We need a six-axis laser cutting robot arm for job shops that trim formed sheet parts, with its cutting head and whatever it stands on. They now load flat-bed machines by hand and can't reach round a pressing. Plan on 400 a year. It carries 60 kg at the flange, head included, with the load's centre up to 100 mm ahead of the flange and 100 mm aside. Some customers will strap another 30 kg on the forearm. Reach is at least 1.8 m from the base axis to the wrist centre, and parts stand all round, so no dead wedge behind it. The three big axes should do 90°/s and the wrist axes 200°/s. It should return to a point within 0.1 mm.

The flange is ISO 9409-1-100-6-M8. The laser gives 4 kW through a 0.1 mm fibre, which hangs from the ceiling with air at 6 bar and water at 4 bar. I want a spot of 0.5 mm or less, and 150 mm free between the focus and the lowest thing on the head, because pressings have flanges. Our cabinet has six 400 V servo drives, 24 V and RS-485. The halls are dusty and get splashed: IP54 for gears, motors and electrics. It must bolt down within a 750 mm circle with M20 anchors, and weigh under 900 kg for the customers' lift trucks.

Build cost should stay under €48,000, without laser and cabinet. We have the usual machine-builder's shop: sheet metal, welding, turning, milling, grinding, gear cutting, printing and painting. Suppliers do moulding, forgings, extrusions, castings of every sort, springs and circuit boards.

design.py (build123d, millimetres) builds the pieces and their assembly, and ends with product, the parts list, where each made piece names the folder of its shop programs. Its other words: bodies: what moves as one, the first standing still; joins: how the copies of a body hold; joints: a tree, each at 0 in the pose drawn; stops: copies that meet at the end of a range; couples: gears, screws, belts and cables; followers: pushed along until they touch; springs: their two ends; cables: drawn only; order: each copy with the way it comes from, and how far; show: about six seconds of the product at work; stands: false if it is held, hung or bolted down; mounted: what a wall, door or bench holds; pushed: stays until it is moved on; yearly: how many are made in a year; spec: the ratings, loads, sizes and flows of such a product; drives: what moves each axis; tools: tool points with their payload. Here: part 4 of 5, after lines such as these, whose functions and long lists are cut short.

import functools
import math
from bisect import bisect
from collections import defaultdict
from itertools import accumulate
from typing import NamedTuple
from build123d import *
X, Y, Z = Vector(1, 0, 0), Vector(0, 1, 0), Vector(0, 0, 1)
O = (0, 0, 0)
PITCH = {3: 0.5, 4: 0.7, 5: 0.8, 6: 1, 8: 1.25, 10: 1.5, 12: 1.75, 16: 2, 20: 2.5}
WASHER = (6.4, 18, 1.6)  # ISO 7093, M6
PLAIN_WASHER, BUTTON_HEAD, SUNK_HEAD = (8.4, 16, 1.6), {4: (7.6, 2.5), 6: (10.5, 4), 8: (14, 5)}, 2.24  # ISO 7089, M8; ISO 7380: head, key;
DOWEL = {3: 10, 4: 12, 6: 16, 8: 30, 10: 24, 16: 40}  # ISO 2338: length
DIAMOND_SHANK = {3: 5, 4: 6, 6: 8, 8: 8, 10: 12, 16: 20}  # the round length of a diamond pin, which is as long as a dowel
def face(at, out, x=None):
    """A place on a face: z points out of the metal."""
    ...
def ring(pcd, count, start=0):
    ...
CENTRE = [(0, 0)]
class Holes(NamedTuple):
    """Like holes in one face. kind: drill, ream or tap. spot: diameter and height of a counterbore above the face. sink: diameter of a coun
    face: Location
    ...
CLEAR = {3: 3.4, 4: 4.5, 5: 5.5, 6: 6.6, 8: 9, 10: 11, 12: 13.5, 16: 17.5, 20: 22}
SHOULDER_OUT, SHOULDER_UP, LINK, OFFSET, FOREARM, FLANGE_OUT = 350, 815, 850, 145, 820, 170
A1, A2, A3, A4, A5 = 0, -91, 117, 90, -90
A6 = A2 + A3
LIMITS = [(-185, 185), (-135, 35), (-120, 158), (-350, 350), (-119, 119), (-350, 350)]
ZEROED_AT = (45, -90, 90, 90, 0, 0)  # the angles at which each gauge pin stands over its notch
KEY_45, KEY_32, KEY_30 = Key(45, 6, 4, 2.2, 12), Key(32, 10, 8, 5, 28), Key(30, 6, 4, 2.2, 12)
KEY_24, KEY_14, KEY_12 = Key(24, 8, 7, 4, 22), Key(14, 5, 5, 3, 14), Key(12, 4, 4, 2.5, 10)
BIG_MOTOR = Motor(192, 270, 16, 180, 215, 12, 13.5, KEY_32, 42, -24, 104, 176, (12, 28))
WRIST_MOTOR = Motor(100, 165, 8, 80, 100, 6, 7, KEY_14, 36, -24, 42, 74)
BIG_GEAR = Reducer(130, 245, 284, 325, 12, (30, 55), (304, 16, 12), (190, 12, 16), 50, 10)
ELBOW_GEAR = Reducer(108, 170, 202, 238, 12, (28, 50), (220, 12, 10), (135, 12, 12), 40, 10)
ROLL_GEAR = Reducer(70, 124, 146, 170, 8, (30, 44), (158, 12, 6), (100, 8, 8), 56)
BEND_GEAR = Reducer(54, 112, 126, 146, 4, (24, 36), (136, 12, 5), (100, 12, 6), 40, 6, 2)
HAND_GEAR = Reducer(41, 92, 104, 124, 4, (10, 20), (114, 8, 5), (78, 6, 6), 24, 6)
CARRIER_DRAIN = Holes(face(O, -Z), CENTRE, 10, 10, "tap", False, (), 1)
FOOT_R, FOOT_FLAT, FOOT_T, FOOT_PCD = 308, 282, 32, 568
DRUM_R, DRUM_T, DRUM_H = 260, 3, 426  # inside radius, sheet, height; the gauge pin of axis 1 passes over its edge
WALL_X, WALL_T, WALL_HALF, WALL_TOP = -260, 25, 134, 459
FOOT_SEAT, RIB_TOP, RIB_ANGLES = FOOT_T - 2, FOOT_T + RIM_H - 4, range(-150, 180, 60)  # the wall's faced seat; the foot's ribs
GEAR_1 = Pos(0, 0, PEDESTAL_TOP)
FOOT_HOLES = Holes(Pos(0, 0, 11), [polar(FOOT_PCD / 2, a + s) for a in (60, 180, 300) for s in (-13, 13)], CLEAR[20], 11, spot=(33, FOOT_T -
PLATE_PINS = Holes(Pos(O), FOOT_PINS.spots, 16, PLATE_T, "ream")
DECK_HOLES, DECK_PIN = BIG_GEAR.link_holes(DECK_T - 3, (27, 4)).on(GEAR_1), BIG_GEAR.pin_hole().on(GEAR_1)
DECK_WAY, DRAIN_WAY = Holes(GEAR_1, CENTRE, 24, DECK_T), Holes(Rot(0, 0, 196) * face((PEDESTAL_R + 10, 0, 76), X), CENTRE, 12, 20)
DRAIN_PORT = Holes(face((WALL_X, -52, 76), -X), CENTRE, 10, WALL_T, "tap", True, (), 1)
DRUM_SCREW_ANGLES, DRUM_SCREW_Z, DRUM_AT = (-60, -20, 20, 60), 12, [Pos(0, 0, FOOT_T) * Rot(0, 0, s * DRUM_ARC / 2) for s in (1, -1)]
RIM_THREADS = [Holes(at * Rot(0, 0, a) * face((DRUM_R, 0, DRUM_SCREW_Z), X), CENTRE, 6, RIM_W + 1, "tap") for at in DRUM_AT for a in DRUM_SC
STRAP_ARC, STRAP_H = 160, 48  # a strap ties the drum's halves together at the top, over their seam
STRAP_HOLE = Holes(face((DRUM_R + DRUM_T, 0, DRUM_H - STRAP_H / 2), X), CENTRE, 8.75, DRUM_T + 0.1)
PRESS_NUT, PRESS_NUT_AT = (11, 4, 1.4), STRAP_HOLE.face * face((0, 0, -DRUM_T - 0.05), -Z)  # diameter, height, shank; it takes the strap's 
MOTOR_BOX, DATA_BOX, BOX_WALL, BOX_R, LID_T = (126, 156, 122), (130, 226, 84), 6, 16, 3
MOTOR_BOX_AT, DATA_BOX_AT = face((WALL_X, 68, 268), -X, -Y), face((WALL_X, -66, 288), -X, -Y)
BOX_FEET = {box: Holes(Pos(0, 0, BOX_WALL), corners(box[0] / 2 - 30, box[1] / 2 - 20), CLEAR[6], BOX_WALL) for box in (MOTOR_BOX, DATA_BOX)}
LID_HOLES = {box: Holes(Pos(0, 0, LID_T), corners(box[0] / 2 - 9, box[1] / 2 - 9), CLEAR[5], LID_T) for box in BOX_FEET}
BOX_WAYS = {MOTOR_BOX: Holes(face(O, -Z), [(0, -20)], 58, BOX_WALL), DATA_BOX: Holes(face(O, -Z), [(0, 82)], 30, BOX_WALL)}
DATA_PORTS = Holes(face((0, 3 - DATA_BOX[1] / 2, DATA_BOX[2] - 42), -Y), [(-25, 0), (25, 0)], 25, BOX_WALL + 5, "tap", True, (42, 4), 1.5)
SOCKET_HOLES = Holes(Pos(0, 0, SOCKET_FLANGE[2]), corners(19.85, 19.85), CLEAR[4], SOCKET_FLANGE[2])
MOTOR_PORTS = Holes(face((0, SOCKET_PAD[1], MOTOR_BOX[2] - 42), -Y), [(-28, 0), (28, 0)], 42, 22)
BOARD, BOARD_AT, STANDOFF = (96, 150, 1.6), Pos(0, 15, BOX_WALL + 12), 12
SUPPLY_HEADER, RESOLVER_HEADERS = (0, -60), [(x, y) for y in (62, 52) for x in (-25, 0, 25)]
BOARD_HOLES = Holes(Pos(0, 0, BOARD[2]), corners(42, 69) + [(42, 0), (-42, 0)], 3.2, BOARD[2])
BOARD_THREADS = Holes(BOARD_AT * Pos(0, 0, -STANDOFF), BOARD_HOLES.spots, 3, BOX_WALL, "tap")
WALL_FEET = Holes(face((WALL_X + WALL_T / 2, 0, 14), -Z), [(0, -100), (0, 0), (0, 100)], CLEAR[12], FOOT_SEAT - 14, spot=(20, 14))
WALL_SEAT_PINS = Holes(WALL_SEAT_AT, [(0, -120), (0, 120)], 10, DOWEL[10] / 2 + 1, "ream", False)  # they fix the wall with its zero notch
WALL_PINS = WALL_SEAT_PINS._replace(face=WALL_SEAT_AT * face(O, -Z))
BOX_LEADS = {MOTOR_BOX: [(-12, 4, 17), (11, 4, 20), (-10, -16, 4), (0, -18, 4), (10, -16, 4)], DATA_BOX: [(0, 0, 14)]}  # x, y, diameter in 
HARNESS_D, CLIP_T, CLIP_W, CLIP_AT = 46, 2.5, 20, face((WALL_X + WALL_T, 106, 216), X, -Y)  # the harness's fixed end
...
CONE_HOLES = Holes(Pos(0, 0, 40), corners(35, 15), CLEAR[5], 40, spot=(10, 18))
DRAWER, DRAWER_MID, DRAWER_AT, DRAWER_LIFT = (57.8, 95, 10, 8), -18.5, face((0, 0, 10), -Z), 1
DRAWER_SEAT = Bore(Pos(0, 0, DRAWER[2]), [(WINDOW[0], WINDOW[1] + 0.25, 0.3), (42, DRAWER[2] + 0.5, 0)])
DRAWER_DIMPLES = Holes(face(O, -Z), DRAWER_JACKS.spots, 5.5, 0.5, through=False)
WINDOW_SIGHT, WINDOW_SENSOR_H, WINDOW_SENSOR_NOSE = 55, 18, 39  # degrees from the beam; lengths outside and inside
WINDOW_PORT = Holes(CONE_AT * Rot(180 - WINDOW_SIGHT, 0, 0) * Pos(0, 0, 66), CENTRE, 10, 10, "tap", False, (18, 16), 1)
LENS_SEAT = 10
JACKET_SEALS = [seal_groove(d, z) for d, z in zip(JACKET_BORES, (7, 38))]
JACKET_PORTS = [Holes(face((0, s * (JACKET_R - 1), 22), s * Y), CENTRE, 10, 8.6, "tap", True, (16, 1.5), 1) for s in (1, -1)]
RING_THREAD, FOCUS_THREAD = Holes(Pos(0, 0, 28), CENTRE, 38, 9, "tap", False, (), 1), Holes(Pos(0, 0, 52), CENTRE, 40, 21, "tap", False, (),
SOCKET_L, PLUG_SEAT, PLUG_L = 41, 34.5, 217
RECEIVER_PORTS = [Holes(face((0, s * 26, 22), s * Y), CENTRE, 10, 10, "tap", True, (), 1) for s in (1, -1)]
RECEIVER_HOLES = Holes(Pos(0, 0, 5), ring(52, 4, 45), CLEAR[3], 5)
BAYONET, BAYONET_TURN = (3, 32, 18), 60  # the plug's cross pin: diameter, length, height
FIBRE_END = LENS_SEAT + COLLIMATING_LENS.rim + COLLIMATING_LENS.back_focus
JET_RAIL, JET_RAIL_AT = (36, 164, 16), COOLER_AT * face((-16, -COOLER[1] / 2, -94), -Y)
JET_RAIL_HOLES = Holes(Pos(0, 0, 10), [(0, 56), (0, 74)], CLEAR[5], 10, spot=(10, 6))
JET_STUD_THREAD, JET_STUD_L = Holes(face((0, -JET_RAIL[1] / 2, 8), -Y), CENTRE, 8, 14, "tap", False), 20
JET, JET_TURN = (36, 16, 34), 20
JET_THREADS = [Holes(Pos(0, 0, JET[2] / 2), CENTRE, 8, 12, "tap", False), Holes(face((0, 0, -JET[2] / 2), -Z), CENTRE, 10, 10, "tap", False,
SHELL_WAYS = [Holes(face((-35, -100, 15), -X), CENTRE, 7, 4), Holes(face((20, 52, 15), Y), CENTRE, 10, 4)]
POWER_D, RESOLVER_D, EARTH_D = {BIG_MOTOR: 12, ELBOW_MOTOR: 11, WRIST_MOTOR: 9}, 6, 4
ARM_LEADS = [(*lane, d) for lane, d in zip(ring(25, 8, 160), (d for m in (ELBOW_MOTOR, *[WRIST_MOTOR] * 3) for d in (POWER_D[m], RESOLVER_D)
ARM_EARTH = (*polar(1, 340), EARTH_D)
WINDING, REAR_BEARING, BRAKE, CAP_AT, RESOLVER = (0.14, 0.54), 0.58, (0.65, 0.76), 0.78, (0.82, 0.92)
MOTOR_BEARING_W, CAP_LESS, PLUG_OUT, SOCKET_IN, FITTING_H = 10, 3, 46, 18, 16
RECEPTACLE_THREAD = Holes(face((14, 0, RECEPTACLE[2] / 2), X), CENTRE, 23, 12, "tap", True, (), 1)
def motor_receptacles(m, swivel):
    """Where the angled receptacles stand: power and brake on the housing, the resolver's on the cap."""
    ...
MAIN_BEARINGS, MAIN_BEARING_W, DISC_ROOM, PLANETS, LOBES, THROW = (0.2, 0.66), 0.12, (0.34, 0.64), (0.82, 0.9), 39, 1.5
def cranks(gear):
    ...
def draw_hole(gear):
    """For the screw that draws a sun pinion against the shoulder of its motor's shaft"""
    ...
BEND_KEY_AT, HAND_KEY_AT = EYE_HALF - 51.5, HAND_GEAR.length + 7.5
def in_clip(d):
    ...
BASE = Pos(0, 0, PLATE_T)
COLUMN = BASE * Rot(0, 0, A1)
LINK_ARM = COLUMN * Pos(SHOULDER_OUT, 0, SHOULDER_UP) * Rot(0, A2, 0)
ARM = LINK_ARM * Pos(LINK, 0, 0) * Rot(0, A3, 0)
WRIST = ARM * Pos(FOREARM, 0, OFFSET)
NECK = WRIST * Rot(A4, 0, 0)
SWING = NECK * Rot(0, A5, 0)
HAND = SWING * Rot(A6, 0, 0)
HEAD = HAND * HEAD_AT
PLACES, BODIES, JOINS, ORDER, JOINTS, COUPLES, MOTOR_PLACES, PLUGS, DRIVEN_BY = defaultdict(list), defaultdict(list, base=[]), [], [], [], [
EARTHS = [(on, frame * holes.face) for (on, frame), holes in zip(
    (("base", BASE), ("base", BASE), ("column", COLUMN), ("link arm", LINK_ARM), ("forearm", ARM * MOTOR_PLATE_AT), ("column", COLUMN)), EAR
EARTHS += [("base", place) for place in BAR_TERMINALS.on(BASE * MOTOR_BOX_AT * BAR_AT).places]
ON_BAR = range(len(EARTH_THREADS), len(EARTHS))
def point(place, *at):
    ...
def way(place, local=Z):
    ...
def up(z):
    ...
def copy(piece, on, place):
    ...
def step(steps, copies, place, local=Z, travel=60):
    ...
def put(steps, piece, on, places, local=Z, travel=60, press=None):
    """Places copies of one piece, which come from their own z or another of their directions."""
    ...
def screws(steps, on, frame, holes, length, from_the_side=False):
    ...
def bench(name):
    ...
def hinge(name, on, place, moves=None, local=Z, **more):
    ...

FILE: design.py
def couple(follows, drive, between, **how):
    COUPLES.append({"follows": follows, "drive": drive, "between": between, **how})


def key_in(steps, key, on, shaft_place, z, shaft):
    # A key is tapped into its seat size on size, and its hub shuts it in
    put(steps, f"Key {key.w}x{key.h}x{key.length}", on, shaft_place * Pos(key.floor, 0, z), X, 6, shaft)


def bearing(steps, size, inner_on, outer_on, place, local=Z, travel=40):
    rings = copy(f"Inner ring {size}", inner_on, place), copy(f"Outer ring {size}", outer_on, place)
    step(steps, list(rings), place, local, travel)
    return rings


def seated(rings, shaft, housing):
    JOINS.extend([[rings[0], shaft, "press"], [rings[1], housing, "press"]])


def dowels(steps, on, frame, holes, tight_in):
    put(steps, f"Dowel {holes.d}x{DOWEL[holes.d]}", on, [place * up(-DOWEL[holes.d] / 2) for place in holes.on(frame).places], press=tight_in)


def diamond_pins(steps, on, frame, holes, tight_in, toward=(0, 0)):
    """Each is relieved toward the spigot or dowel that centres two pieces, and so goes in though its distance from that differs in them."""
    places = [frame * holes.face * face((*spot, -DIAMOND_SHANK[holes.d]), Z, Vector(*toward) - Vector(*spot)) for spot in holes.spots]
    put(steps, f"Diamond pin {holes.d}x{DOWEL[holes.d]}", on, places, press=tight_in)


def pin_pair(steps, on, frame, holes, tight_in):
    """A dowel in the first hole, and a diamond pin in the second."""
    first, second = holes.spots
    dowels(steps, on, frame, holes._replace(spots=[first]), tight_in)
    diamond_pins(steps, on, frame, holes._replace(spots=[second]), tight_in, first)


def circlip(steps, on, shaft_place, z, side, travel=6):
    put(steps, "Circlip 12", on, shaft_place * face((0, 0, z), side * Z), travel=travel)


def o_ring(steps, on, frame, seal, local=-Z):
    radius, z0, z1 = seal
    put(steps, f"O-ring {2 * radius:g}x2.5", on, frame * up((z0 + z1) / 2), local, 100)


def cartridge_in(steps, axis):
    step(steps, [f"@gauge {axis}"], GAUGE_PLACES[axis], travel=50)


def earth(steps, n, length=12):
    on, place = EARTHS[n]
    put(steps, "Earth lug", on, place, travel=20)
    screws(steps, on, place, LUG_HOLE, length)


def servomotor(axis, kind, m, on, place, turn=0, swivel=0):
    """A motor with its key, built aside; its rotor is a body of its own."""
    steps, name = bench(f"motor {axis}"), f"rotor {axis}"
    fixed = [copy(f"{kind} motor {part}", on, place) for part in ("housing", "stator", "brake", "resolver", "cap")]
    fixed += [copy(f"{kind} motor bearing", on, place * up(z)) for z in (4, REAR_BEARING * m.length)]
    fixed += [copy(f"{kind} motor receptacle", on, place * at) for at in motor_receptacles(m, swivel)]
    PLUGS[axis] = [place * at * RECEPTACLE_THREAD.face for at in motor_receptacles(m, swivel)]
    rotor = copy(f"{kind} motor rotor", name, place * Rot(0, 0, turn))
    steps.append({"put": [*fixed, rotor]})
    key_in(steps, m.key, name, place * Rot(0, 0, turn), m.key_at, rotor)
    for piece, mouth in zip(("Power plug", "Resolver plug"), PLUGS[axis]):
        put(steps, piece, on, mouth, travel=14)
    hinge(name, on, place * up(9))
    MOTOR_PLACES[axis], DRIVEN_BY[axis] = (m, on, place), [fixed[1], rotor]
    return steps, rotor


def mount_motor(steps, axis, travel):
    m, on, place = MOTOR_PLACES[axis]
    step(steps, [f"@motor {axis}"], place, Z, travel)
    screws(steps, on, place, m.holes, {12: 35, 10: 30, 6: 20}[m.screw])


def main_drive(axis, kind, gear, case_on, case, carrier_on, carrier, ratio, motor_turn):
    """A main reducer with its motor flange, and its motor, both built aside."""
    t, back = FLANGE_T[gear], case * up(gear.length)
    steps = bench(f"flange {axis}")
    flange = put(steps, f"{kind} motor flange", case_on, back)
    put(steps, f"{kind} shaft seal", case_on, back * up(t - 7 - SEAL_W), press=flange)
    put(steps, f"{kind} O-ring", case_on, back * up(sum(FLANGE_GROOVE[gear][1:]) / 2), -Z, 20)
    put(steps, "Oil plug", case_on, FLANGE_PLUGS[gear].on(back).places, travel=15)
    steps = bench(f"reducer {axis}")
    unit = [copy(f"{kind} pin ring", case_on, case), copy(f"{kind} output seal", case_on, case * face((0, 0, gear.proud + SEAL_W), -Z))]  # the lip faces the oil
    unit += [copy(f"{kind} output bearing", case_on, case * up(share * gear.length)) for share in MAIN_BEARINGS]
    unit += [copy(f"{kind} carrier", carrier_on, carrier), copy(f"{kind} cycloid discs", carrier_on, carrier)]
    unit += [copy(f"{kind} crank", carrier_on, carrier * Pos(x, y)) for x, y in cranks(gear)]
    steps.append({"put": unit})
    diamond_pins(steps, carrier_on, carrier, gear.pin_hole(-Z), unit[4])
    if gear is BIG_GEAR:
        put(steps, "Hose fitting" if axis == 1 else "Oil plug", carrier_on, carrier * CARRIER_DRAIN.face, travel=20)
    step(steps, [f"@flange {axis}"], case)
    screws(steps, case_on, back, FLANGE_HOLES[gear], {8: 55, 6: 45}[FLANGE_SCREW[gear]])
    steps, rotor = servomotor(axis, kind, MOTOR_OF[gear], case_on, back * up(t) * Rot(0, 0, motor_turn))
    # The pinion slides over its key and a screw, with thread locker, draws it tight, so that no force passes through the motor's bearings
    pinion = put(steps, f"{kind} sun pinion", f"rotor {axis}", case * Rot(0, 0, motor_turn), -Z)
    put(steps, f"{kind} sealing washer", f"rotor {axis}", case * draw_hole(gear).face)
    screws(steps, f"rotor {axis}", case * up(-PINION_WASHER[gear][2]), draw_hole(gear), {12: 40, 8: 30}[MOTOR_OF[gear].shaft_thread.d])
    couple(f"rotor {axis}", f"A{axis}", [pinion, unit[-1]], ratio=ratio, unit=True)


def wrist_reducer(steps, kind, case_on, case, carrier_on, carrier, input_on, shaft):
    unit = [copy(f"{kind} reducer case", case_on, case), copy(f"{kind} reducer carrier", carrier_on, carrier), copy(f"{kind} reducer input", input_on, shaft)]
    steps.append({"put": unit})
    return unit


RATIOS = [141, 171, 141, 69, 75, 55]
for n, (on, moves, place, local, pose) in enumerate((("base", "column", COLUMN * GEAR_1 * up(60), Z, A1), ("column", "link arm", LINK_ARM * Pos(0, -70, 0), Y, A2), ("link arm", "forearm", ARM * Pos(0, -70, 0), Y, A3),
                                                     ("forearm", "neck", NECK * Pos(-235, 0, 0), X, A4), ("neck", "swing body", SWING, Y, A5), ("swing body", "hand", HAND * Pos(135, 0, 0), X, A6))):
    hinge(f"A{n + 1}", on, place, moves, local, range=[limit - pose for limit in LIMITS[n]])

main_drive(1, "Main", BIG_GEAR, "column", COLUMN * GEAR_1, "base", BASE * GEAR_1, -RATIOS[0], 0)
main_drive(2, "Main", BIG_GEAR, "column", COLUMN * GEAR_2, "link arm", LINK_ARM * LINK_GEARS[0], RATIOS[1], 180)
main_drive(3, "Elbow", ELBOW_GEAR, "forearm", ARM * GEAR_3, "link arm", LINK_ARM * LINK_GEARS[1], -RATIOS[2], 180)

# Gauge cartridges: each is screwed in to its height and secured with thread locker.
GAUGE_PLACES, SPRINGS, STOPS = {}, [], []
for axis, (at, (on, frame, notched), pose) in enumerate(zip(GAUGES, (
        ("column", COLUMN, "Connector wall"), ("link arm", LINK_ARM, "Column"), ("link arm", LINK_ARM, "Forearm"), ("neck", NECK, "Wrist housing"),
        ("swing body", SWING * COVER_AT[0], "Bend reducer carrier"), ("swing body", SWING * COVER_AT[0], "Tool flange")), (A1, A2, A3, A4, A5, A6)), 1):
    name, place = f"gauge {axis}", frame * at
    steps, GAUGE_PLACES[axis] = bench(name), place
    put(steps, "Gauge cartridge", on, place)
    SPRINGS.append({"copy": put(steps, "Gauge spring", on, place * up(GAUGE_GUIDE)), "from": [on, point(place, 0, 0, GAUGE_GUIDE)], "to": [name, point(place, 0, 0, GAUGE_L - PIN_HEAD)]})
    STOPS.append({"joint": name, "at": PIN_STROKE, "between": [put(steps, "Gauge pin", name, place), f"{notched}-1"]})
    put(steps, "E-clip", name, place * up(-0.6), -X, 10)
    put(steps, "Gauge cap", on, place * up(GAUGE_L))
    JOINTS.append({"name": name, "type": "slide", "on": on, "moves": name, "at": point(place, 0, 0, GAUGE_GUIDE / 2), "axis": way(place, -Z), "range": [0, PIN_STROKE], "after": {f"A{axis}": ZEROED_AT[axis - 1] - pose}})

# Base and column.
steps = bench("trailing stop")
rail = COLUMN * RAIL_AT
track = rail * up(RAIL_SLOT[3])
put(steps, "Stop rail", "column", rail)
for s in (-1, 1):
    JOINS.append([put(steps, "Stop pad", "column", track * Rot(0, 0, s * (RAIL_TRACK[2] - STOP_PAD[2]))), "Stop rail-1", "glue"])
    STOPS.append({"joint": "stop slider", "at": s * SLIDER_TRAVEL, "between": ["Stop slider-1", JOINS[-1][0]]})
put(steps, "Stop slider", "stop slider", track, travel=90)
hinge("stop slider", "column", track * up(SLIDER[3] / 2), range=[-SLIDER_TRAVEL, SLIDER_TRAVEL])

steps = bench("column")
put(steps, "Column", "column", COLUMN)
step(steps, ["@reducer 1"], COLUMN, -Z, 160)
screws(steps, "column", COLUMN * GEAR_1, BIG_GEAR.case_holes(), 45)
pin_pair(steps, "column", COLUMN, RAIL_SEAT_PINS, "Column-1")
step(steps, ["@trailing stop"], COLUMN, -Z)
screws(steps, "column", rail, RAIL_HOLES, 55)
LOOP_CLIPS = [COLUMN * holes.face * up(LOOP_SLEEVE[2]) for holes in LOOP_CLIP_THREADS]
for at in LOOP_CLIPS:
    put(steps, "Clip sleeve", "column", at * up(-LOOP_SLEEVE[2]))
    put(steps, "Harness clip", "column", at)
    screws(steps, "column", at, CLIP_HOLE, 30)
earth(steps, 5)
for at in DISC_CLIPS:
    put(steps, "Conduit clip", "column", COLUMN * at, travel=30)
    screws(steps, "column", COLUMN * at, CLIP_HOLE, 12)
cartridge_in(steps, 1)

steps = bench("cable guide")
JOINS.append([put(steps, "Guide floor", "base", BASE * GUIDE_AT), put(steps, "Guide liner", "base", BASE * GUIDE_AT * up(GUIDE_FLOOR[3])), "weld"])
JOINS.append([put(steps, "Guide shelf", "base", BASE * up(SHELF_Z) * Rot(0, 0, SHELF_ANGLE), X), "Guide liner-1", "weld"])

steps = bench("wall")
put(steps, "Connector wall", "base", BASE)
put(steps, "Harness clip", "base", BASE * CLIP_AT, travel=30)
screws(steps, "base", BASE * CLIP_AT, CLIP_HOLE, 16)
earth(steps, 1)
for piece, k in (("Washer M8", 0), ("Washer M8", 1), ("Screw M8x16", 2)):
    put(steps, piece, "base", BASE * EARTH_BOLT.face * up(k * PLAIN_WASHER[2]))
DRAIN_END = BASE * DRAIN_PORT.face * face((0, 0, -WALL_T), -Z)
put(steps, "Hose fitting", "base", DRAIN_END, travel=20)
put(steps, "Oil plug", "base", BASE * DRAIN_PORT.face)

steps = bench("stand")
put(steps, "Base frame", "base", BASE)
pin_pair(steps, "base", BASE, WALL_SEAT_PINS, "Base frame-1")
earth(steps, 0)
step(steps, ["@cable guide"], BASE, travel=400)
for place, spot in zip(GUIDE_HOLES.on(BASE * GUIDE_AT).places, GUIDE_HOLES.spots):
    steps.append({"put": [copy("Sunk screw M6x16", "base", place)], "path": [way(place, 30 * Z), way(place, Vector(*spot))]})
steps.append({"put": ["@wall"], "path": [way(BASE, WALL_PINS.depth * Z), way(BASE, -120 * X)]})
screws(steps, "base", BASE, WALL_FEET, 40)
step(steps, ["@column"], BASE, Z, 100)
screws(steps, "base", BASE, DECK_HOLES, 50)

# Wrist. Each gear is turned so that its teeth lie in the gaps of the one before.
# Gears and the shafts' pulleys are warmed and slid over their keys, so that no force passes through bearings
SHAFTS = NECK * face(O, X)
FIRST_TURN = A5 + 180 / SMALL_MITRE[0]
CROSS, IDLER_AT, BEVEL = (SWING * face((k * SPUR_SPAN, 0, 0), -Y) * Rot(0, 0, s * FIRST_TURN) for k, s in enumerate((1, -1, 1)))
HAND_WHEEL = SWING * face((2 * SPUR_SPAN, 0, 0), X, -Y) * Rot(0, 0, 180 / SMALL_MITRE[0] - FIRST_TURN)
HAND_INPUT = HAND_WHEEL * face((0, 0, PAIR_IN + HAND_GEAR.length + 1), -Z)


def shaft_in_bearings(steps, name, housing_piece, on, housing_place, seal, place):
    """A cross shaft with its mitre gear and both keys, in two bearings."""
    housing = put(steps, housing_piece, on, housing_place)
    o_ring(steps, on, housing_place, seal)
    pair = [bearing(steps, 6001, name, on, place * up(z), local) for z, local in ((PAIR_IN, -Z), (PAIR_OUT - 8, Z))]
    shaft = put(steps, "Cross shaft", name, place, travel=90)
    for rings, z in zip(pair, CROSS_KEYS):
        seated(rings, shaft, housing)
        key_in(steps, KEY_12, name, place, z, shaft)
    hinge(name, on, place * up(50))
    gear = put(steps, "Small mitre gear", name, place, -Z, 30, shaft)
    circlip(steps, name, place, *CROSS_CLIPS[0])
    return shaft, gear


steps = bench("trunnion")
cross_shaft, cross_wheel = shaft_in_bearings(steps, "cross shaft", "Trunnion", "neck", NECK * TRUNNION_AT, TRUNNION_SEAL, CROSS)
# The trunnion takes its bearing on the bench; a sleeve on the outer ring then presses both into the swing body.
seated(bearing(steps, 6814, "neck", "swing body", SWING * TRUNNION_AT * up(SWING_HALF - 10), -Z, 70), "Trunnion-1", "Swing body-1")
bevel_shaft, bevel_pinion = shaft_in_bearings(bench("bevel sleeve"), "bevel shaft", "Bevel sleeve", "swing body", SWING * BEVEL_SLEEVE_AT, SLEEVE_SEAL, BEVEL)

steps = bench("reducer 4")
roll = wrist_reducer(steps, "Roll", "forearm", WRIST * GEAR_4, "neck", NECK * GEAR_4, "roll shaft", NECK * GEAR_4)
put(steps, "Wrist housing", "forearm", WRIST * HOUSING_AT, travel=120)
screws(steps, "forearm", WRIST * GEAR_4, ROLL_GEAR.case_holes(False), 25)

steps = bench("reducer 5")
BEND_INPUT = NECK * GEAR_5 * Rot(0, 0, 90)
bend = wrist_reducer(steps, "Bend", "swing body", SWING * GEAR_5, "neck", NECK * GEAR_5, "bend input", BEND_INPUT)
o_ring(steps, "neck", NECK * GEAR_5, BEND_SEAL)
diamond_pins(steps, "neck", NECK * GEAR_5, BEND_GEAR.pin_hole(-Z), bend[1])
key_in(steps, KEY_30, "bend input", BEND_INPUT, BEND_KEY_AT, bend[2])
bend_wheel = put(steps, "Large mitre gear", "bend input", BEND_INPUT * up(-EYE_HALF), -Z, 30, bend[2])

steps = bench("reducer 6")
hand = wrist_reducer(steps, "Hand", "swing body", SWING * GEAR_6, "hand", HAND * GEAR_6, "hand input", HAND_INPUT)
key_in(steps, KEY_12, "hand input", HAND_INPUT, HAND_KEY_AT, hand[2])
hand_wheel = put(steps, "Small mitre gear", "hand input", HAND_WHEEL, -Z, 30, hand[2])
circlip(steps, "hand input", HAND_WHEEL, *CROSS_CLIPS[0])
o_ring(steps, "swing body", SWING * GEAR_6, HAND_SEAL, Z)
diamond_pins(steps, "hand", HAND * GEAR_6, HAND_GEAR.pin_hole(-Z), hand[1])

steps = bench("idler")
idler = put(steps, "Idler gear", "idler", IDLER_AT * up(PAIR_OUT + SPUR_HUB))
seated(bearing(steps, 6001, "swing body", "idler", IDLER_AT * up(PAIR_OUT + SPUR_HUB + IDLER_LIP)), "Idler stud-1", idler)
put(steps, "Circlip 28", "idler", IDLER_AT * up(PAIR_OUT + SPUR_HUB + IDLER_GROOVE[1]), travel=6)
steps = bench("gear cover")
put(steps, "Gear cover", "swing body", SWING * COVER_AT[1])
idler_stud = SWING * COVER_AT[1] * STUD_SEAT.face * Rot(180, 0, 0)
put(steps, "Idler stud", "swing body", idler_stud, -Z, press="Gear cover-1")
step(steps, ["@idler"], IDLER_AT, -Z)
circlip(steps, "swing body", idler_stud, *STUD_CLIP)
for plug in COVER_PLUGS:
    put(steps, "Oil plug", "swing body", SWING * COVER_AT[1] * plug.face * up(-1), travel=15)
put(steps, "Cover O-ring", "swing body", SWING * COVER_AT[1] * face(O, -Z))
steps = bench("reducer cover")
put(steps, "Reducer cover", "swing body", SWING * COVER_AT[0])
put(steps, "Cover O-ring", "swing body", SWING * COVER_AT[0] * face(O, -Z))

steps = bench("swing body")
put(steps, "Swing body", "swing body", SWING)
for plug in NOSE_PLUGS:
    put(steps, "Oil plug", "swing body", SWING * plug.face * up(-1), travel=15)
    put(steps, "Wrist buffer", "swing body", SWING * plug.face)
    screws(steps, "swing body", SWING * plug.face, WRIST_BUFFER_HOLES, 16)
put(steps, "Trunnion seal", "swing body", SWING * TRUNNION_AT * up(49), press="Swing body-1")

steps = bench("pinion shafts")
bend_pinion = put(steps, "Bend pinion shaft", "bend shaft", SHAFTS)
for z, local in ((PINION_BEARINGS[0], -Z), (PINION_BEARINGS[1] - 5, Z)):
    seated(bearing(steps, 6801, "flange shaft", "bend shaft", SHAFTS * up(z), local), "Flange pinion shaft-1", bend_pinion)
flange_pinion = put(steps, "Flange pinion shaft", "flange shaft", SHAFTS, -Z, 200)
circlip(steps, "flange shaft", SHAFTS, *PINION_CLIPS[0], 35)
steps = bench("cartridge")
cartridge = put(steps, "Bearing cartridge", "neck", NECK * CARTRIDGE_AT)
o_ring(steps, "neck", NECK * CARTRIDGE_AT, CARTRIDGE_SEAL)
for z, local in ((-17, Z), (-75, -Z)):
    seated(bearing(steps, 6806, "bend shaft", "neck", NECK * CARTRIDGE_AT * up(z), local), bend_pinion, cartridge)
step(steps, ["@pinion shafts"], SHAFTS, -Z, 130)
for (key, z), on, shaft in zip(PINION_KEYS.values(), ("bend shaft", "flange shaft"), (bend_pinion, flange_pinion)):
    key_in(steps, key, on, SHAFTS, z, shaft)

steps = bench("neck")
put(steps, "Wrist neck", "neck", NECK)
for plug in NECK_PLUGS:
    put(steps, "Oil plug", "neck", NECK * plug.face * up(-2))
step(steps, ["@cartridge"], NECK, -X, 200)
screws(steps, "neck", NECK * CARTRIDGE_AT, CARTRIDGE_HOLES, 16)
pinions = []
for piece, on, shaft, slide in (("Large mitre gear", "bend shaft", bend_pinion, 35), ("Small mitre gear", "flange shaft", flange_pinion, 20)):
    pinions.append(copy(piece, on, NECK * face(O, -X)))
    steps.append({"put": pinions[-1:], "path": [way(NECK, slide * X), way(NECK, 100 * Y)]})
    JOINS.append([pinions[-1], shaft, "press"])
steps.append({"put": [copy("Circlip 12", "flange shaft", SHAFTS * up(PINION_CLIPS[1][0]))], "path": [way(NECK, 6 * X), way(NECK, 100 * Y)]})
step(steps, ["@reducer 4"], NECK, -X)
screws(steps, "neck", NECK * GEAR_4, ROLL_GEAR.through_holes(), 90)

# The outer two shafts take their bearings, pulleys and belts on the bench, and motors 4 and 5 their plate.
PULLEYS = SHAFTS * up(MOTORS_AT)
wrist_motors = {axis: ARM * MOTOR_PLATE_AT * Pos(*spot, MOTOR_PLATE[2]) for axis, spot in zip((4, 5, 6), WRIST_MOTOR_SPOTS)}
steps = bench("bend shaft")
put(steps, "Bend shaft", "bend shaft", SHAFTS)
seated(bearing(steps, 6806, "bend shaft", "roll shaft", PULLEYS * up(PULLEY_BEARING[0]), -Z), "Bend shaft-1", "Roll shaft pulley-1")
key_in(steps, KEY_30, "bend shaft", SHAFTS, SHAFT_KEYS[5][0][1], "Bend shaft-1")
steps = bench("shafts")
put(steps, "Roll shaft", "roll shaft", SHAFTS)
seated(bearing(steps, 6909, "roll shaft", "forearm", SHAFTS * up(BULKHEAD_X - FOREARM), -Z), "Roll shaft-1", "Forearm-1")
for key, z in SHAFT_KEYS[4]:
    key_in(steps, key, "roll shaft", SHAFTS, z, "Roll shaft-1")
step(steps, ["@bend shaft"], SHAFTS, -Z, 800)
for axis, kind, spot in ((4, "Roll", WRIST_MOTOR_SPOTS[0]), (5, "Bend", WRIST_MOTOR_SPOTS[1])):
    on = f"{kind.lower()} shaft"
    wheel = put(steps, f"{kind} shaft pulley", on, PULLEYS, -Z, 80, f"{kind} shaft-1")
    belt = put(steps, "Toothed belt", "forearm", wrist_motors[6] * face((0, 0, -BELT_Z[axis] - (PULLEY_W - BELT_W) / 2), -Z, Vector(*spot)), -Z, 80)
    couple(f"rotor {axis}", on, [f"{kind} motor pulley-1", wheel], belt=belt)  # rotor 5 turns with axis 4 too
put(steps, "Set screw M4x6", "roll shaft", PULLEYS * ROLL_PULLEY_LOCK.face * up(-0.5), travel=12)
put(steps, "Set screw M4x4", "bend shaft", PULLEYS * BEND_PULLEY_LOCK.face * up(-0.5), travel=20)

for axis, kind in ((4, "Roll"), (5, "Bend")):
    steps, rotor = servomotor(axis, "Wrist", WRIST_MOTOR, "forearm", wrist_motors[axis] * Rot(0, 0, 180))
    on_shaft = MOTOR_PLACES[axis][2] * Rot(180, 0, 0)
    put(steps, f"{kind} motor pulley", f"rotor {axis}", on_shaft)
    put(steps, "Set screw M4x8", f"rotor {axis}", on_shaft * PULLEY_LOCK.face, travel=12)
steps = bench("motor plate")
put(steps, "Motor plate", "forearm", ARM * MOTOR_PLATE_AT)
earth(steps, 4)
for axis, slide, keepers in zip((4, 5), MOTOR_SLIDES, SLIDE_KEEPERS):
    seats = keepers.on(ARM * MOTOR_PLATE_AT).places
    put(steps, "Slide plate", "forearm", ARM * MOTOR_PLATE_AT * slide * up(SLIDE_RECESS[2] - SLIDE_PLATE[2]), -Z, 15)
    put(steps, "Washer M4", "forearm", seats, travel=10)
    put(steps, "Button screw M4x10", "forearm", [seat * up(SLIDE_WASHER[2]) for seat in seats], travel=20)
    mount_motor(steps, axis, 80)

steps = bench("flange shaft")
put(steps, "Flange shaft", "flange shaft", SHAFTS)
coupling = put(steps, "Shaft coupling", "flange shaft", PULLEYS, -Z, press="Flange shaft-1")
put(steps, "Dowel 4x24", "flange shaft", PULLEYS * COUPLING_PIN.face * up(-25), press=coupling)
steps, rotor = servomotor(6, "Wrist", WRIST_MOTOR, "forearm", wrist_motors[6] * Rot(0, 0, 90), 90 - A4, swivel=180)
BODIES["flange shaft"] += BODIES.pop(JOINTS.pop()["moves"])  # motor 6 is keyed straight to its shaft
step(steps, ["@flange shaft"], SHAFTS)
put(steps, "Set screw M4x6", "flange shaft", PULLEYS * COUPLING_LOCK.face, travel=12)

# Forearm. The neck goes on before the swing body, so that a straight driver reaches its screws.
steps = bench("forearm")
put(steps, "Forearm", "forearm", ARM)
step(steps, ["@reducer 3"], ARM, -Y, 160)
screws(steps, "forearm", ARM * GEAR_3, ELBOW_GEAR.case_holes(), 40)
dowels(steps, "forearm", ARM, ARM_FRONT_PIN, "Forearm-1")
step(steps, ["@neck"], ARM, X)
screws(steps, "forearm", WRIST * HOUSING_AT, HOUSING_HOLES, 100)
cartridge_in(steps, 4)
step(steps, ["@swing body"], SWING, X, 200)
step(steps, ["@trunnion"], NECK, -Y, 80)
screws(steps, "neck", NECK * TRUNNION_AT, TRUNNION_HOLES, 35)
step(steps, ["@reducer 5"], NECK, Y)
screws(steps, "neck", NECK * GEAR_5, BEND_GEAR.through_holes(), 65)
screws(steps, "swing body", SWING * GEAR_5, BEND_GEAR.case_holes(False), 25)
step(steps, ["@bevel sleeve"], SWING, -Y, 80)
screws(steps, "swing body", SWING * BEVEL_SLEEVE_AT, BEVEL_SLEEVE_HOLES, 12)
step(steps, ["@reducer 6"], SWING, X)
screws(steps, "swing body", SWING * GEAR_6, HAND_GEAR.case_holes(), 20)
spurs = [put(steps, "Spur gear", on, place * up(PAIR_OUT), Z, 30, shaft) for on, place, shaft in (("cross shaft", CROSS, cross_shaft), ("bevel shaft", BEVEL, bevel_shaft))]
for on, place in (("cross shaft", CROSS), ("bevel shaft", BEVEL)):
    circlip(steps, on, place, *CROSS_CLIPS[1])
for pins in SWING_PINS:
    pin_pair(steps, "swing body", SWING, pins, "Swing body-1")
step(steps, ["@gear cover"], SWING, -Y)
step(steps, ["@reducer cover"], SWING, Y)
for at in COVER_AT:
    screws(steps, "swing body", SWING * at, COVER_HOLES, 40)
put(steps, "Tool flange", "hand", HAND * FLANGE_AT)
screws(steps, "hand", HAND * FLANGE_AT, TOOL_FLANGE_HOLES, 16)
for axis in (5, 6):
    cartridge_in(steps, axis)

step(steps, ["@shafts"], SHAFTS, -Z, 900)
for place, aside in zip(RETAINER_THREADS.on(ARM).places, (8 * X, -9 * Y)):
    steps.append({"put": [copy("Washer M6", "forearm", place)], "path": [way(place, 20 * Z), way(place, aside), way(place, 100 * Z)]})
screws(steps, "forearm", ARM, RETAINER_HOLES, 16)
pin_pair(steps, "forearm", ARM, ARM_BACK_PINS, "Forearm-1")
step(steps, ["@motor plate"], ARM * MOTOR_PLATE_AT)
screws(steps, "forearm", ARM * MOTOR_PLATE_AT, MOTOR_PLATE_HOLES, 20)
belt_cover = ARM * MOTOR_PLATE_AT * BELT_WINDOW_AT * up(MOTOR_PLATE[2])
put(steps, "Belt cover", "forearm", belt_cover, travel=20)
screws(steps, "forearm", belt_cover, BELT_COVER_HOLES, 12)
mount_motor(steps, 6, 900)
put(steps, "Sight cap", "forearm", ARM * SIGHT_HOLE.face, press="Forearm-1")
for seat in ELBOW_STOP.seats:
    put(steps, "Elbow buffer", "forearm", ARM * seat, travel=10)
    screws(steps, "forearm", ARM * seat, ELBOW_STOP.holes, 16)
JOINS.append([put(steps, "Guard tube", "forearm", ARM * ARM_WAYS[0].face * up(ARM_WAYS[0].face.position.Y), travel=210), "Forearm-1", "glue"])

for holes in ARM_WAYS:
    gland = put(steps, "Conduit gland", "forearm", ARM * holes.face, travel=12)
    screws(steps, "forearm", ARM * holes.face, GLAND_HOLES, 12)
put(steps, "Cable grommet", "forearm", ARM * face((ARM_WAYS[1].face * up(GLAND_H)).position, Y, Z), travel=25, press=gland)
clamp = put(steps, "Conduit clamp", "forearm", ARM * ARM_CLAMP_AT)
put(steps, "Cable grommet", "forearm", ARM * face((ARM_CLAMP_AT * Pos(-CLAMP[0] / 2, 0, CLAMP[2] / 2)).position, -X, Z), travel=25, press=clamp)
screws(steps, "forearm", ARM * ARM_CLAMP_AT, CLAMP_HOLES, 60)

hinge("roll shaft", "forearm", SHAFTS * up(-922))
hinge("bend shaft", "neck", SHAFTS * up(-80))
hinge("flange shaft", "neck", SHAFTS * up(-30))
hinge("bend input", "swing body", BEND_INPUT * up(30))
hinge("idler", "swing body", IDLER_AT * up(84))
hinge("hand input", "swing body", HAND_WHEEL * up(45))
couple("roll shaft", "A4", [roll[2], roll[1]], ratio=-RATIOS[3], unit=True)
couple("bend input", "A5", [bend[2], bend[1]], ratio=RATIOS[4] - 1, unit=True)
couple("bend shaft", "bend input", [pinions[0], bend_wheel], ratio=RATIOS[4] / (RATIOS[4] - 1))  # 1:1 in the neck, but the wheel's angle is counted from the swing body
couple("hand input", "A6", [hand[2], hand[1]], ratio=-RATIOS[5], unit=True)
couple("bevel shaft", "hand input", [bevel_pinion, hand_wheel], ratio=-1)
couple("idler", "bevel shaft", [idler, spurs[1]], ratio=-1)
couple("cross shaft", "idler", [spurs[0], idler], ratio=-1)
couple("flange shaft", "cross shaft", [pinions[1], cross_wheel], ratio=1)

# Laser head.
optic, cooler, turret, bracket = (HEAD * at for at in (OPTIC_AT, COOLER_AT, TURRET_AT, BRACKET_AT))
tube, barrel, cone, jet_rail = turret * TURRET_THREADS[0].face, optic * BARREL_AT, optic * BARREL_AT * CONE_AT, HEAD * JET_RAIL_AT
jet_stud = jet_rail * JET_STUD_THREAD.face * up(JET_STUD_L / 2)
jet = jet_stud * Rot(180, 0, 0) * up((JET_STUD_L - JET[2]) / 2) * Rot(0, 0, JET_TURN)
for name, place in (("first mirror", turret * TURRET_HOLDER_AT), ("second mirror", optic * OPTIC_HOLDER_AT)):
    steps = bench(name)
    JOINS.append([put(steps, "Mirror holder", "hand", place), put(steps, "Mirror", "hand", place * Pos(-MIRROR[0] / 2, 0, 0), X), "glue"])
    put(steps, "Keeper washer", "hand", KEEPER_THREADS.on(place).places)
    screws(steps, "hand", place, KEEPER_HOLES, 6)
drawer, plug = cone * DRAWER_AT, tube * up(FIBRE_END)
receiver, window = plug * up(-PLUG_SEAT), drawer * up(DRAWER[2] - DRAWER_SEAT.steps[0][1])
steps = bench("drawer")
put(steps, "Window drawer", "hand", drawer)
put(steps, "Protective window", "hand", window)
steps = bench("barrel")
put(steps, "Lens barrel", "hand", barrel)
put(steps, "O-ring 42x2.5", "hand", window * up(WINDOW[1] + 1), -Z)
lens = barrel * face((0, 0, FOCUS_SEAT), -Z)
for piece, z in (("Focus lens", 0), ("Focus spacer", FOCUS_LENS.rim), ("O-ring 45x2.5", FOCUS_LENS.rim + FOCUS_SPACER[-1][1] + 1)):
    put(steps, piece, "hand", lens * up(z))
steps = bench("collimator")
put(steps, "Collimator tube", "hand", tube)
for seal in JACKET_SEALS[::-1]:
    o_ring(steps, "hand", tube, seal)
put(steps, "Water jacket", "hand", tube, -Z)
steps = bench("fibre socket")
put(steps, "Fibre socket", "hand", receiver * up(-SOCKET_L))
put(steps, "Lock nut", "hand", tube * FOCUS_THREAD.face, -Z)
put(steps, "Fibre receiver", "hand", receiver)
screws(steps, "hand", receiver, RECEIVER_HOLES, 12)
steps = bench("head")
put(steps, "Optic housing", "hand", optic)
diamond_pins(steps, "hand", optic, OPTIC_PIN, "Optic housing-1")
pin_pair(steps, "hand", optic, OPTIC_PINS, "Optic housing-1")
step(steps, ["@second mirror"], optic, Y, 100)
screws(steps, "hand", optic * OPTIC_HOLDER_AT, HOLDER_HOLES, 10)
put(steps, "Eye cap", "hand", optic * OPTIC_EYE.face)
put(steps, "Cooler block", "hand", cooler, -X)
screws(steps, "hand", cooler, COOLER_HOLES, 75)
put(steps, "Mirror block", "hand", turret, -X)
screws(steps, "hand", turret, TURRET_HOLES, 75)
diamond_pins(steps, "hand", turret, TURRET_PIN, "Mirror block-1")
step(steps, ["@first mirror"], turret, Y, 80)
screws(steps, "hand", turret * TURRET_HOLDER_AT, HOLDER_HOLES, 10)
put(steps, "Beam trap", "hand", turret * TURRET_THREADS[1].face)
step(steps, ["@collimator"], tube)
put(steps, "Collimating lens", "hand", tube * face((0, 0, LENS_SEAT + COLLIMATING_LENS.rim), -Z), -Z)
put(steps, "Lens ring", "hand", tube * up(LENS_SEAT + COLLIMATING_LENS.rim))
step(steps, ["@fibre socket"], tube)
put(steps, "Fibre plug", "hand", plug * Rot(0, 0, -BAYONET_TURN))
steps[-1]["turn"] = {"at": point(plug), "axis": way(plug), "angle": BAYONET_TURN}
step(steps, ["@barrel"], barrel)
screws(steps, "hand", barrel, BARREL_HOLES, 60)
put(steps, "Window holder", "hand", cone)
screws(steps, "hand", cone, CONE_HOLES, 50)
steps.append({"put": ["@drawer"], "path": [way(cone, (DRAWER_LIFT - 0.05) * Z), way(cone, 100 * Y)]})
put(steps, "Set screw M5x12", "hand", [place * up(12 - DRAWER_DIMPLES.depth) for place in DRAWER_DIMPLES.on(drawer).places])
put(steps, "Window sensor", "hand", barrel * WINDOW_PORT.face)
put(steps, "Jet rail", "hand", jet_rail)
screws(steps, "hand", jet_rail, JET_RAIL_HOLES, 20)
put(steps, "Jet stud", "hand", jet_stud)
put(steps, "Gas jet", "hand", jet, -Z)
FITTINGS = [jet * JET_THREADS[1].face]  # air; then water, in the order of its flow
FITTINGS += [place * port.face for place, ports in ((receiver, RECEIVER_PORTS[::-1]), (tube, JACKET_PORTS), (cooler, WATER_PORTS[::-1])) for port in ports]
for place in FITTINGS:
    put(steps, "Hose fitting", "hand", place, travel=20)
put(steps, "Head bracket", "hand", bracket, -Z)
screws(steps, "hand", bracket, OPTIC_HOLES, 16)
put(steps, "Head monitor", "hand", bracket * SENSOR_AT, travel=120)
screws(steps, "hand", bracket * SENSOR_AT, SENSOR_HOLES, 40)

# The line: from the floor plate out to the head.
steps = ORDER
put(steps, "Floor plate", "base", BASE)
pin_pair(steps, "base", BASE, PLATE_PINS, "Floor plate-1")
step(steps, ["@stand"], BASE)
screws(steps, "base", BASE, FOOT_HOLES, 45, from_the_side=True)
for kind, box, at in (("Motor", MOTOR_BOX, BASE * MOTOR_BOX_AT), ("Data", DATA_BOX, BASE * DATA_BOX_AT)):
    put(steps, f"{kind} box", "base", at, travel=140)
    screws(steps, "base", at, BOX_FEET[box], 16)
    put(steps, f"{kind} grommet", "base", at * Pos(BOX_WAYS[box].places[0].position) * up(BOX_WALL), travel=30, press=f"{kind} box-1")
    if box is DATA_BOX:
        put(steps, "Data socket", "base", DATA_PORTS.on(at).places, travel=30)
        put(steps, "Standoff", "base", BOARD_THREADS.on(at).places, travel=100)
        put(steps, "Resolver board", "base", at * BOARD_AT, travel=100)
        screws(steps, "base", at * BOARD_AT, BOARD_HOLES, 6)
    else:
        put(steps, "Earth bar", "base", at * BAR_AT, travel=140)
        screws(steps, "base", at * BAR_AT, BAR_HOLES, 25)
        for n in ON_BAR:
            earth(steps, n, 8)
        for piece, port in zip(("Main motor socket", "Arm motor socket"), MOTOR_PORTS.on(at).places):
            put(steps, piece, "base", port, travel=30)
            put(steps, "Screw M4x12", "base", SOCKET_HOLES.on(port).places, travel=40)
    put(steps, f"{kind} box seal", "base", at * up(box[2]))
    put(steps, f"{kind} box lid", "base", at * up(box[2]))
    screws(steps, "base", at * up(box[2]), LID_HOLES[box], 12)
junction = COLUMN * HOOD_AT
put(steps, "Harness junction", "column", junction, X)
screws(steps, "column", junction, JUNCTION_HOLES, 65)
for socket in LOOM_SOCKETS[2::-1]:
    steps.append({"put": [copy("Drum plug", "column", junction * socket.face)], "path": [way(junction, -70 * Z), way(junction, 45 * X - 300 * Y)]})
for piece, socket in zip(("Conduit plug", "Branch plug"), LOOM_SOCKETS[3:]):
    put(steps, piece, "column", junction * socket.face, travel=14)
for n, at in enumerate(DRUM_AT, 1):
    half = bench(f"drum half {n}")
    sheet = put(half, "Drum half", "base", BASE * at)
    put(half, "Press nut", "base", BASE * at * PRESS_NUT_AT, press=sheet)
    step(steps, [f"@drum half {n}"], BASE * at, X, 260)
for holes in RIM_THREADS:
    screws(steps, "base", BASE, Holes(holes.face * up(DRUM_T), CENTRE, CLEAR[6], DRUM_T), 16)
put(steps, "Drum strap", "base", BASE * up(FOOT_T + DRUM_H - STRAP_H), X, 260)
for at in DRUM_AT:
    put(steps, "Washer M6", "base", BASE * at * STRAP_HOLE.face * up(DRUM_T))
    put(steps, "Button screw M6x12", "base", BASE * at * STRAP_HOLE.face * up(DRUM_T + WASHER[2]))
earth(steps, 2)
mount_motor(steps, 1, 480)
step(steps, ["@reducer 2"], COLUMN, -Y, 280)
screws(steps, "column", COLUMN * GEAR_2, BIG_GEAR.case_holes(), 45)
mount_motor(steps, 2, 220)
for seat in SHOULDER_STOP.seats:
    put(steps, "Buffer", "column", COLUMN * seat, travel=10)
    screws(steps, "column", COLUMN * seat, SHOULDER_STOP.holes, 16)
put(steps, "Harness hood", "column", junction, X, 100)
put(steps, "Washer M6", "column", HOOD_HOLES.on(junction).places)
put(steps, "Screw M6x16", "column", HOOD_HOLES.on(junction * up(WASHER[2])).places, travel=26)
put(steps, "Link arm", "link arm", LINK_ARM, -Y, 160)
screws(steps, "link arm", LINK_ARM, LINK_HOLES[0], 60)
earth(steps, 3)
step(steps, ["@forearm"], ARM, Y, 200)
screws(steps, "link arm", LINK_ARM, LINK_HOLES[1], 40)
for piece, holes in zip(("Shoulder cover", "Elbow cover"), JACKING_THREADS):
    cover = LINK_ARM * holes.face * up(CUP_SLEEVE[2])
    put(steps, "Cover sleeve", "link arm", holes.on(LINK_ARM).places[1::2], travel=100)
    put(steps, piece, "link arm", cover, travel=120)
    put(steps, "Button screw M8x30", "link arm", CUP_COVER_HOLES.on(cover).places, travel=100)
put(steps, "Conduit clip", "link arm", LINK_ARM * LINK_CLIP_AT, travel=100)
screws(steps, "link arm", LINK_ARM * LINK_CLIP_AT, CLIP_HOLE, 16)
mount_motor(steps, 3, 220)
for axis in (2, 3):
    cartridge_in(steps, axis)
diamond_pins(steps, "hand", HAND * FLANGE_AT, TOOL_PIN, "Tool flange-1")
put(steps, "Adapter flange", "hand", HAND * FLANGE_AT)
screws(steps, "hand", HAND * FLANGE_AT, TOOL_HOLES, 16)
step(steps, ["@head"], bracket)
screws(steps, "hand", bracket, BRACKET_HOLES, 16)
put(steps, "Sensor cover", "hand", bracket * up(BRACKET_T), travel=140)
screws(steps, "hand", bracket * up(BRACKET_T), SHELL_HOLES, 16)

for piece, holes in zip(("Window lead grommet", "Sensor lead grommet"), SHELL_WAYS):
    put(steps, piece, "hand", bracket * up(BRACKET_T) * holes.face, travel=10, press="Sensor cover-1")

# ---------------------------------------------------------------- cables and hoses; a station is a point and a heading

CABLES, RUBBER, EARTH = [], "black rubber", (EARTH_D, "#9bb62c plastic")
LOOP_LOW, LOOP_HIGH = (z + HARNESS_D / 2 for z in (RIB_TOP + GUIDE_FLOOR[3], SHELF_Z + SHELF[3]))


def cable(d, finish, *stretches):
    CABLES.append({"d": d, "finish": finish, "through": [station for stretch in stretches for station in stretch]})


def via(on, frame, stations, lane=(0, 0), across=Z):
    """Stations on one body; lane is the cable's place in its bundle."""
    headed = [(Vector(at), Vector(heading).normalized()) for at, heading in stations]
    return [[on, point(frame, *(at + lane[0] * across + lane[1] * heading.cross(across))), way(frame, heading)] for at, heading in headed]


def into(on, place, height=0):
    return via(on, place, [((0, 0, height), -Z)])


def into_plug(axis, which):
    return into(MOTOR_PLACES[axis][1], PLUGS[axis][which], PLUG_OUT)


def into_lug(n):
    on, place = EARTHS[n]
    return into(on, place * LUG_END)


def from_lug(n):
    on, place = EARTHS[n]
    return via(on, place * LUG_END, [(O, Z)])


def through_drum(lane=(0, 0)):
    """From the clip on the wall to those under the disc, the loop that rolls in the cable guide as axis 1 turns"""
    clip = (CLIP_AT * Pos(in_clip(HARNESS_D))).position
    stations = via("base", BASE, [(clip + z * Z, -Z) for z in (CLIP_W / 2, 0)], lane, X)
    loop = [("base", 151, LOOP_LOW + 40, -Y - Z), *(("base", angle, LOOP_LOW, -Y) for angle in (124, 82, 41, 0)), ("base", -38, (LOOP_LOW + LOOP_HIGH) / 2, Z)]
    loop += [("column", angle, LOOP_HIGH, Y) for angle in (0, 36, 72)]  # under the rail; from its end the tube rises to its clips
    for on, angle, z, heading in loop:
        stations += via(on, BASE * Rot(0, 0, angle), [((LOOP_R, 0, z), heading)], lane, -X)
    for at, past in zip(LOOP_CLIPS, (0, CLIP_W / 2)):
        stations += via("column", at * Pos(0, -past), [(in_clip(HARNESS_D), -Y)], lane, -X)
    return stations


cable(HARNESS_D, "black plastic", through_drum())
motor_box, data_box = BASE * MOTOR_BOX_AT, BASE * DATA_BOX_AT
motor_way, board_top = motor_box * Pos(BOX_WAYS[MOTOR_BOX].places[0].position), data_box * BOARD_AT * up(BOARD[2])
to_junction = [into("column", junction * socket.face, LOOM_PLUG_L) for socket in LOOM_SOCKETS[:3]]
for port, (x, y, d), lane, end in zip(MOTOR_PORTS.places, BOX_LEADS[MOTOR_BOX], ((3, -10), (4, 8.5)), to_junction[::-1]):
    cable(d, RUBBER, into("base", motor_box * port, -SOCKET_IN), via("base", motor_way, [((x, y, 12), -Z), ((x, y, 0), -Z)]), through_drum(lane), end)
for port, x in zip(DATA_PORTS.places, (-4, 4)):
    cable(4, RUBBER, into("base", data_box * port, -SOCKET_IN), into("base", board_top * Pos(SUPPLY_HEADER) * Pos(x, 0)))
data_way = data_box * BOX_WAYS[DATA_BOX].places[0]

for (x, y), lane in zip(RESOLVER_HEADERS, ring(8, 6)):
    cable(4, "grey rubber", via("base", board_top, [((x, y, 0), Z), ((x, y, 14), Z), ((x / 2, -20, y), -Y)]), via("base", data_way, [((*lane, -32), Z), ((*lane, -16), Z)]))
cable(BOX_LEADS[DATA_BOX][0][2], RUBBER, via("base", data_way, [((0, 0, -16), Z), (O, Z)]), via("base", BASE, [((-210, -24, 234), (0, 1, 0.8)), ((-218, 32, 262), (-0.15, 1, 0))]),
      through_drum((-12, -2)), to_junction[0])
cable(8, "white plastic", via("base", BASE * GEAR_1 * CARRIER_DRAIN.face, [((0, 0, FITTING_H), Z)]), via("base", BASE * DRAIN_WAY.face, [((0, 0, -30), Z), (O, Z)]), into("base", DRAIN_END, FITTING_H))

# Two conduits leave the junction: one for the forearm, and one for motors 1 and 2. The first is clamped on the disc, in the shoulder's cup and in the forearm's glands.
from_hood = [via("column", junction * socket.face, [((0, 0, LOOM_PLUG_L), Z)]) for socket in LOOM_SOCKETS[3:]]
IN_CLIP = in_clip(CONDUIT_D)
on_disc = [via("column", COLUMN * Rot(0, 0, 206) * up(z), [((260, 0, 532), (-0.2, 1, -0.34))]) + [via("column", COLUMN * at * up(z), [(IN_CLIP, -Y)])[0] for at in DISC_CLIPS]
           for z in (0, (CONDUIT_D + BRANCH_D) / 2 + CLIP_T)]
WEAR_RING = COLUMN * face((352, -268, 685), Z)
IN_LINK = [((125, LINK_WAY_Y - 6, 0), X), ((290, LINK_WAY_Y, 72), X), ((520, LINK_WAY_Y, -70), X), ((700, LINK_WAY_Y - 4, 10), X)]
cable(CONDUIT_D, RUBBER, from_hood[0], on_disc[0], via("column", COLUMN, [((128, -246, 503), (1, -0.08, 0.1)), ((250, -260, 535), (1, -0.1, 0.5))]), via("column", WEAR_RING, [(O, Z)]),
      via("link arm", LINK_ARM * LINK_CLIP_AT, [(IN_CLIP, -Y)]), via("link arm", LINK_ARM, IN_LINK + [((785, -236, -28), (0.75, -0.2, -0.63)), ((828, -246, -135), -Z)]),
      via("forearm", ARM, [((holes.face * up(z)).position, Y) for holes, z in zip(ARM_WAYS, (GLAND_H, GLAND_H / 2))]))
cable(CONDUIT_D + 22, RUBBER, via("column", WEAR_RING, [((0, 0, z), Z) for z in (-15, 15)]))
branch_end = ((128, -50, 700), Y)
cable(BRANCH_D, RUBBER, from_hood[1], on_disc[1], via("column", COLUMN, [((128, -236, 616), Z), ((128, -140, 700), Y), branch_end]))
for n, lane in enumerate(ring(15, 4, 45)):
    axis, which = 1 + n // 2, n % 2
    x, y, z = point(COLUMN.inverse() * PLUGS[axis][which], 0, 0, PLUG_OUT)
    inside = [((x + 74, y - 56, z - 24), (0, 1, 0.7))] if axis == 1 else [((155, 40, 740), (0.5, 0.6, 0.6)), ((226, 130, 830 + 14 * which), (0.1, 0.9, 0.5)), ((236, y - 30, 895), (0.4, 0.6, 0.6))]
    cable((POWER_D[BIG_MOTOR], RESOLVER_D)[which], RUBBER, via("column", COLUMN, [branch_end], lane), via("column", COLUMN, inside), into_plug(axis, which))

# From the conduit's end, two grommets grip each cable on its way back along the forearm's left side to motors 3 to 6
ALONG_ARM = [*(((ARM_WAYS[1].face * up(z)).position, Y) for z in (GLAND_H / 2, GLAND_H + 2)), ((190, 190, 104), (-1, 0, 0.3)),
             *(((ARM_CLAMP_AT * Pos(s * (CLAMP[0] / 2 + 2), 0, CLAMP[2] / 2)).position, -X) for s in (1, -1))]
PAST_ELBOW = [((-170, 198, 190), (-1, 0.1, 0))]
for n, (*lane, d) in enumerate(ARM_LEADS):
    axis, which = 3 + n // 2, n % 2
    x, y, z = point(ARM.inverse() * PLUGS[axis][which], 0, 0, PLUG_OUT)
    last = {3: [((x - 4, y - 22 * which, z + 84), (-1, 0.5 * which, 0)), ((x - 46, y, z + 42), -Z)], 4: [((x + 30, 196, 80), (-0.5, -0.3, -1)), ((x, y + 50, z), -Y)], 5: [((x + 45, y + 48, z), -X)],
            6: [((x + 24, 214, 116), (-0.7, -0.3, -1)), ((x, y + 90, z - 32), -Y), ((x, y + 32, z - 32), -Y)]}[axis]
    cable(d, RUBBER, via("forearm", ARM, ALONG_ARM + PAST_ELBOW * (axis > 3), lane), via("forearm", ARM, last), into_plug(axis, which))

# Protective earth: one wire from each motor socket to the bar, and one from the bar to the column, the base frame and the wall
for port, n, x in zip(MOTOR_PORTS.places, ON_BAR[::4], (-30, 30)):
    cable(*EARTH, into("base", motor_box * port * Pos(0, -14), -SOCKET_IN), via("base", motor_box, [((x, -24, 52), (0, 1, -0.4)), ((x, -4, 33), -Z)]), into_lug(n))
for n, (x, y, _), onward, end in zip(ON_BAR[1:4], BOX_LEADS[MOTOR_BOX][2:], (through_drum((15, -3)), via("base", BASE, [((-226, 46, 232), -Z), ((-218, 40, 70), -Z)]), []), (5, 0, 1)):
    cable(*EARTH, from_lug(n), via("base", motor_way, [((x, y - 12, 18), Y), ((x, y, BOX_WALL), -Z), ((x, y, -16), -Z)]), onward, into_lug(end))
# From the column it goes on through the junction, as a core of the conduit.
cable(*EARTH, from_lug(2), via("column", junction * JUNCTION_AT, [((-42, -58, -14), Z), ((-JUNCTION[0] / 2, -46, 10), X)]))
cable(*EARTH, via("link arm", LINK_ARM, [((26, -222, 14), (1, 0.8, 0.4)), ((56, -186, 19), (0.1, 1, 0.2)), ((56, -173, 38), Z)]), into_lug(3))
cable(*EARTH, via("forearm", ARM, ALONG_ARM + PAST_ELBOW + [((-232, 186, 100), -Z)], ARM_EARTH[:2]), into_lug(4))

BEAM_Y = OPTIC_AT.position.Y
HANGING = [((-161, BEAM_Y, 1083), (-1, 0, -1)), ((-395, BEAM_Y, 860), (-1, 0, -0.9)), ((-590, BEAM_Y, 603), (-0.3, 0, -1))]
for at, heading in HANGING[1:]:
    cable(30, RUBBER, via("base", HEAD * face(at, heading, Y), [((10, 3, z), Z) for z in (-22, 22)]))
FORK = [((-560, BEAM_Y + 20, 270), (0.45, 0, -1))]
cable(11, "#d9c93c plastic", via("base", HEAD, HANGING), via("hand", HEAD, [((-470, BEAM_Y, 432), X), ((-325, BEAM_Y, 450), X), ((-278, BEAM_Y, 403), -Z)]), into("hand", plug, PLUG_L))
for d, finish, lane, stations, end in (
        (8, "#3d8fd6 plastic", (10, 4), [((-452, -100, 36), (0.5, -0.1, -1)), ((-274, -131, -295), (0.4, 0, -1)), ((-224, -131, -295), Z)], FITTINGS[0] * up(FITTING_H)),
        (8, RUBBER, (19, 0), [((-400, -26, 110), (1, 0.25, -0.8)), ((-240, 0, 24), X)], FITTINGS[-1] * up(FITTING_H)),
        (8, RUBBER, (4, 11), [((-440, -128, 172), (1, -0.45, -0.45)), ((-314, -166, 132), (1, 0, -0.25))], FITTINGS[1] * up(FITTING_H)),
        (6, RUBBER, (17, 9), [((-400, -42, 176), (1, 0, -0.22)), ((-15, -41, 90), X), ((20, -41, 52), -Z)], HEAD * Pos(20, -41, SENSOR_AT.position.Y + SENSOR[1] / 2))):
    cable(d, finish, via("base", HEAD, HANGING, lane, Y), via("forearm", HEAD, FORK, lane, Y), via("hand", HEAD, stations), into("hand", end))
for outlet, inlet in zip(FITTINGS[2::2], FITTINGS[3::2]):  # two short hoses pass the water on
    span = Vector(point(outlet.inverse() * inlet))
    cable(8, RUBBER, via("hand", outlet * up(FITTING_H), [(O, Z), ((span + span.length * Z) / 2, span)]), into("hand", inlet, FITTING_H))
cable(3, RUBBER, via("hand", HEAD, [((SENSOR_AT.position.X - SENSOR[0] / 2, -41, -100), -X), ((-38, -41, -100), -X), ((-60, -28, -97), (-0.8, 1, 0.1)), ((-86, -12, -94), -X)]),
      into("hand", barrel * WINDOW_PORT.face, WINDOW_SENSOR_H))

# ---------------------------------------------------------------- the pieces

ORANGE, BLACK = "#e5821f paint", "#17191e paint"
IRON, CAST_ALU, ALU, MILD, C45, TEMPERED, CASE_STEEL = ("ductile iron", "aluminium A356", "aluminium 6061-T6", "mild steel S235", "steel C45", "alloy steel 42CrMo4", "case-hardening steel 16MnCr5")


def threads(*patterns):
    return [{"male": False, "d": h.d, "pitch": h.pitch, "from": point(place), "to": point(place, 0, 0, -h.depth)} for h in patterns for place in h.places]


def stud(d, length, pitch=0, relief=0):
    return [{"male": True, "d": d, "pitch": pitch or PITCH[d], "from": [0, 0, -relief], "to": [0, 0, -length]}]


def bought(name, finish, grams, material="steel", **more):
    return {"bought": name, "finish": finish, "material": material, "grams": grams, **more}


PIECES = {name: {"folder": name.lower().replace(" ", "_"), "material": material, "finish": finish} for material, finish, names in (
    (MILD, "#8e98a6 paint", ["Floor plate"]),
    (IRON, ORANGE, ["Base frame", "Column", "Link arm"]),
    (CAST_ALU, ORANGE, ["Forearm", "Wrist neck", "Swing body", "Reducer cover", "Gear cover"]),
    (CAST_ALU, BLACK, ["Motor box", "Data box"]),
    (MILD, BLACK, ["Drum half", "Drum strap", "Guide floor", "Guide liner", "Guide shelf", "Motor box lid", "Data box lid"]),
    (MILD, ORANGE, ["Belt cover", "Shoulder cover", "Elbow cover"]),
    (MILD, "blackened steel", ["Slide plate"]),
    (ALU, BLACK, ["Connector wall"]),
    (ALU, ORANGE, ["Motor plate", "Wrist housing"]),
    (ALU, "#1c1d21 anodised aluminium", ["Main motor flange", "Elbow motor flange", "Head bracket", "Cooler block", "Lens barrel", "Window holder", "Window drawer", "Jet rail", "Gas jet", "Focus spacer", "Lens ring"]),
    (ALU, "aluminium", ["Adapter flange", "Mirror block", "Mirror holder", "Collimator tube", "Water jacket", "Beam trap", "Guard tube"]),
    (ALU, "#2f7fb8 anodised aluminium", ["Eye cap"]),
    (ALU, "white paint", ["Optic housing"]),
    ("structural steel S355", "blackened steel", ["Stop rail"]),
    (C45, "blackened steel", ["Stop slider", "Roll motor pulley", "Bend motor pulley", "Roll shaft pulley", "Bend shaft pulley", "Shaft coupling"]),
    (C45, "steel", ["Bearing cartridge", "Trunnion", "Bevel sleeve", "Idler stud"]),
    (TEMPERED, "steel", ["Roll shaft", "Bend shaft", "Flange shaft", "Bend pinion shaft", "Flange pinion shaft", "Cross shaft", "Tool flange"]),
    (CASE_STEEL, "steel", ["Spur gear", "Idler gear"]),
    ("stainless steel 303", "stainless steel", ["Gauge cartridge", "Gauge pin", "Fibre socket"]),
    ("spring steel", "steel", ["Gauge spring"]),
    ("PA12", "black plastic", ["Harness hood"]),
    ("PA12", "#1f5fae paint", ["Sensor cover"]),
    ("FR4", "green plastic", ["Resolver board"])) for name in names}
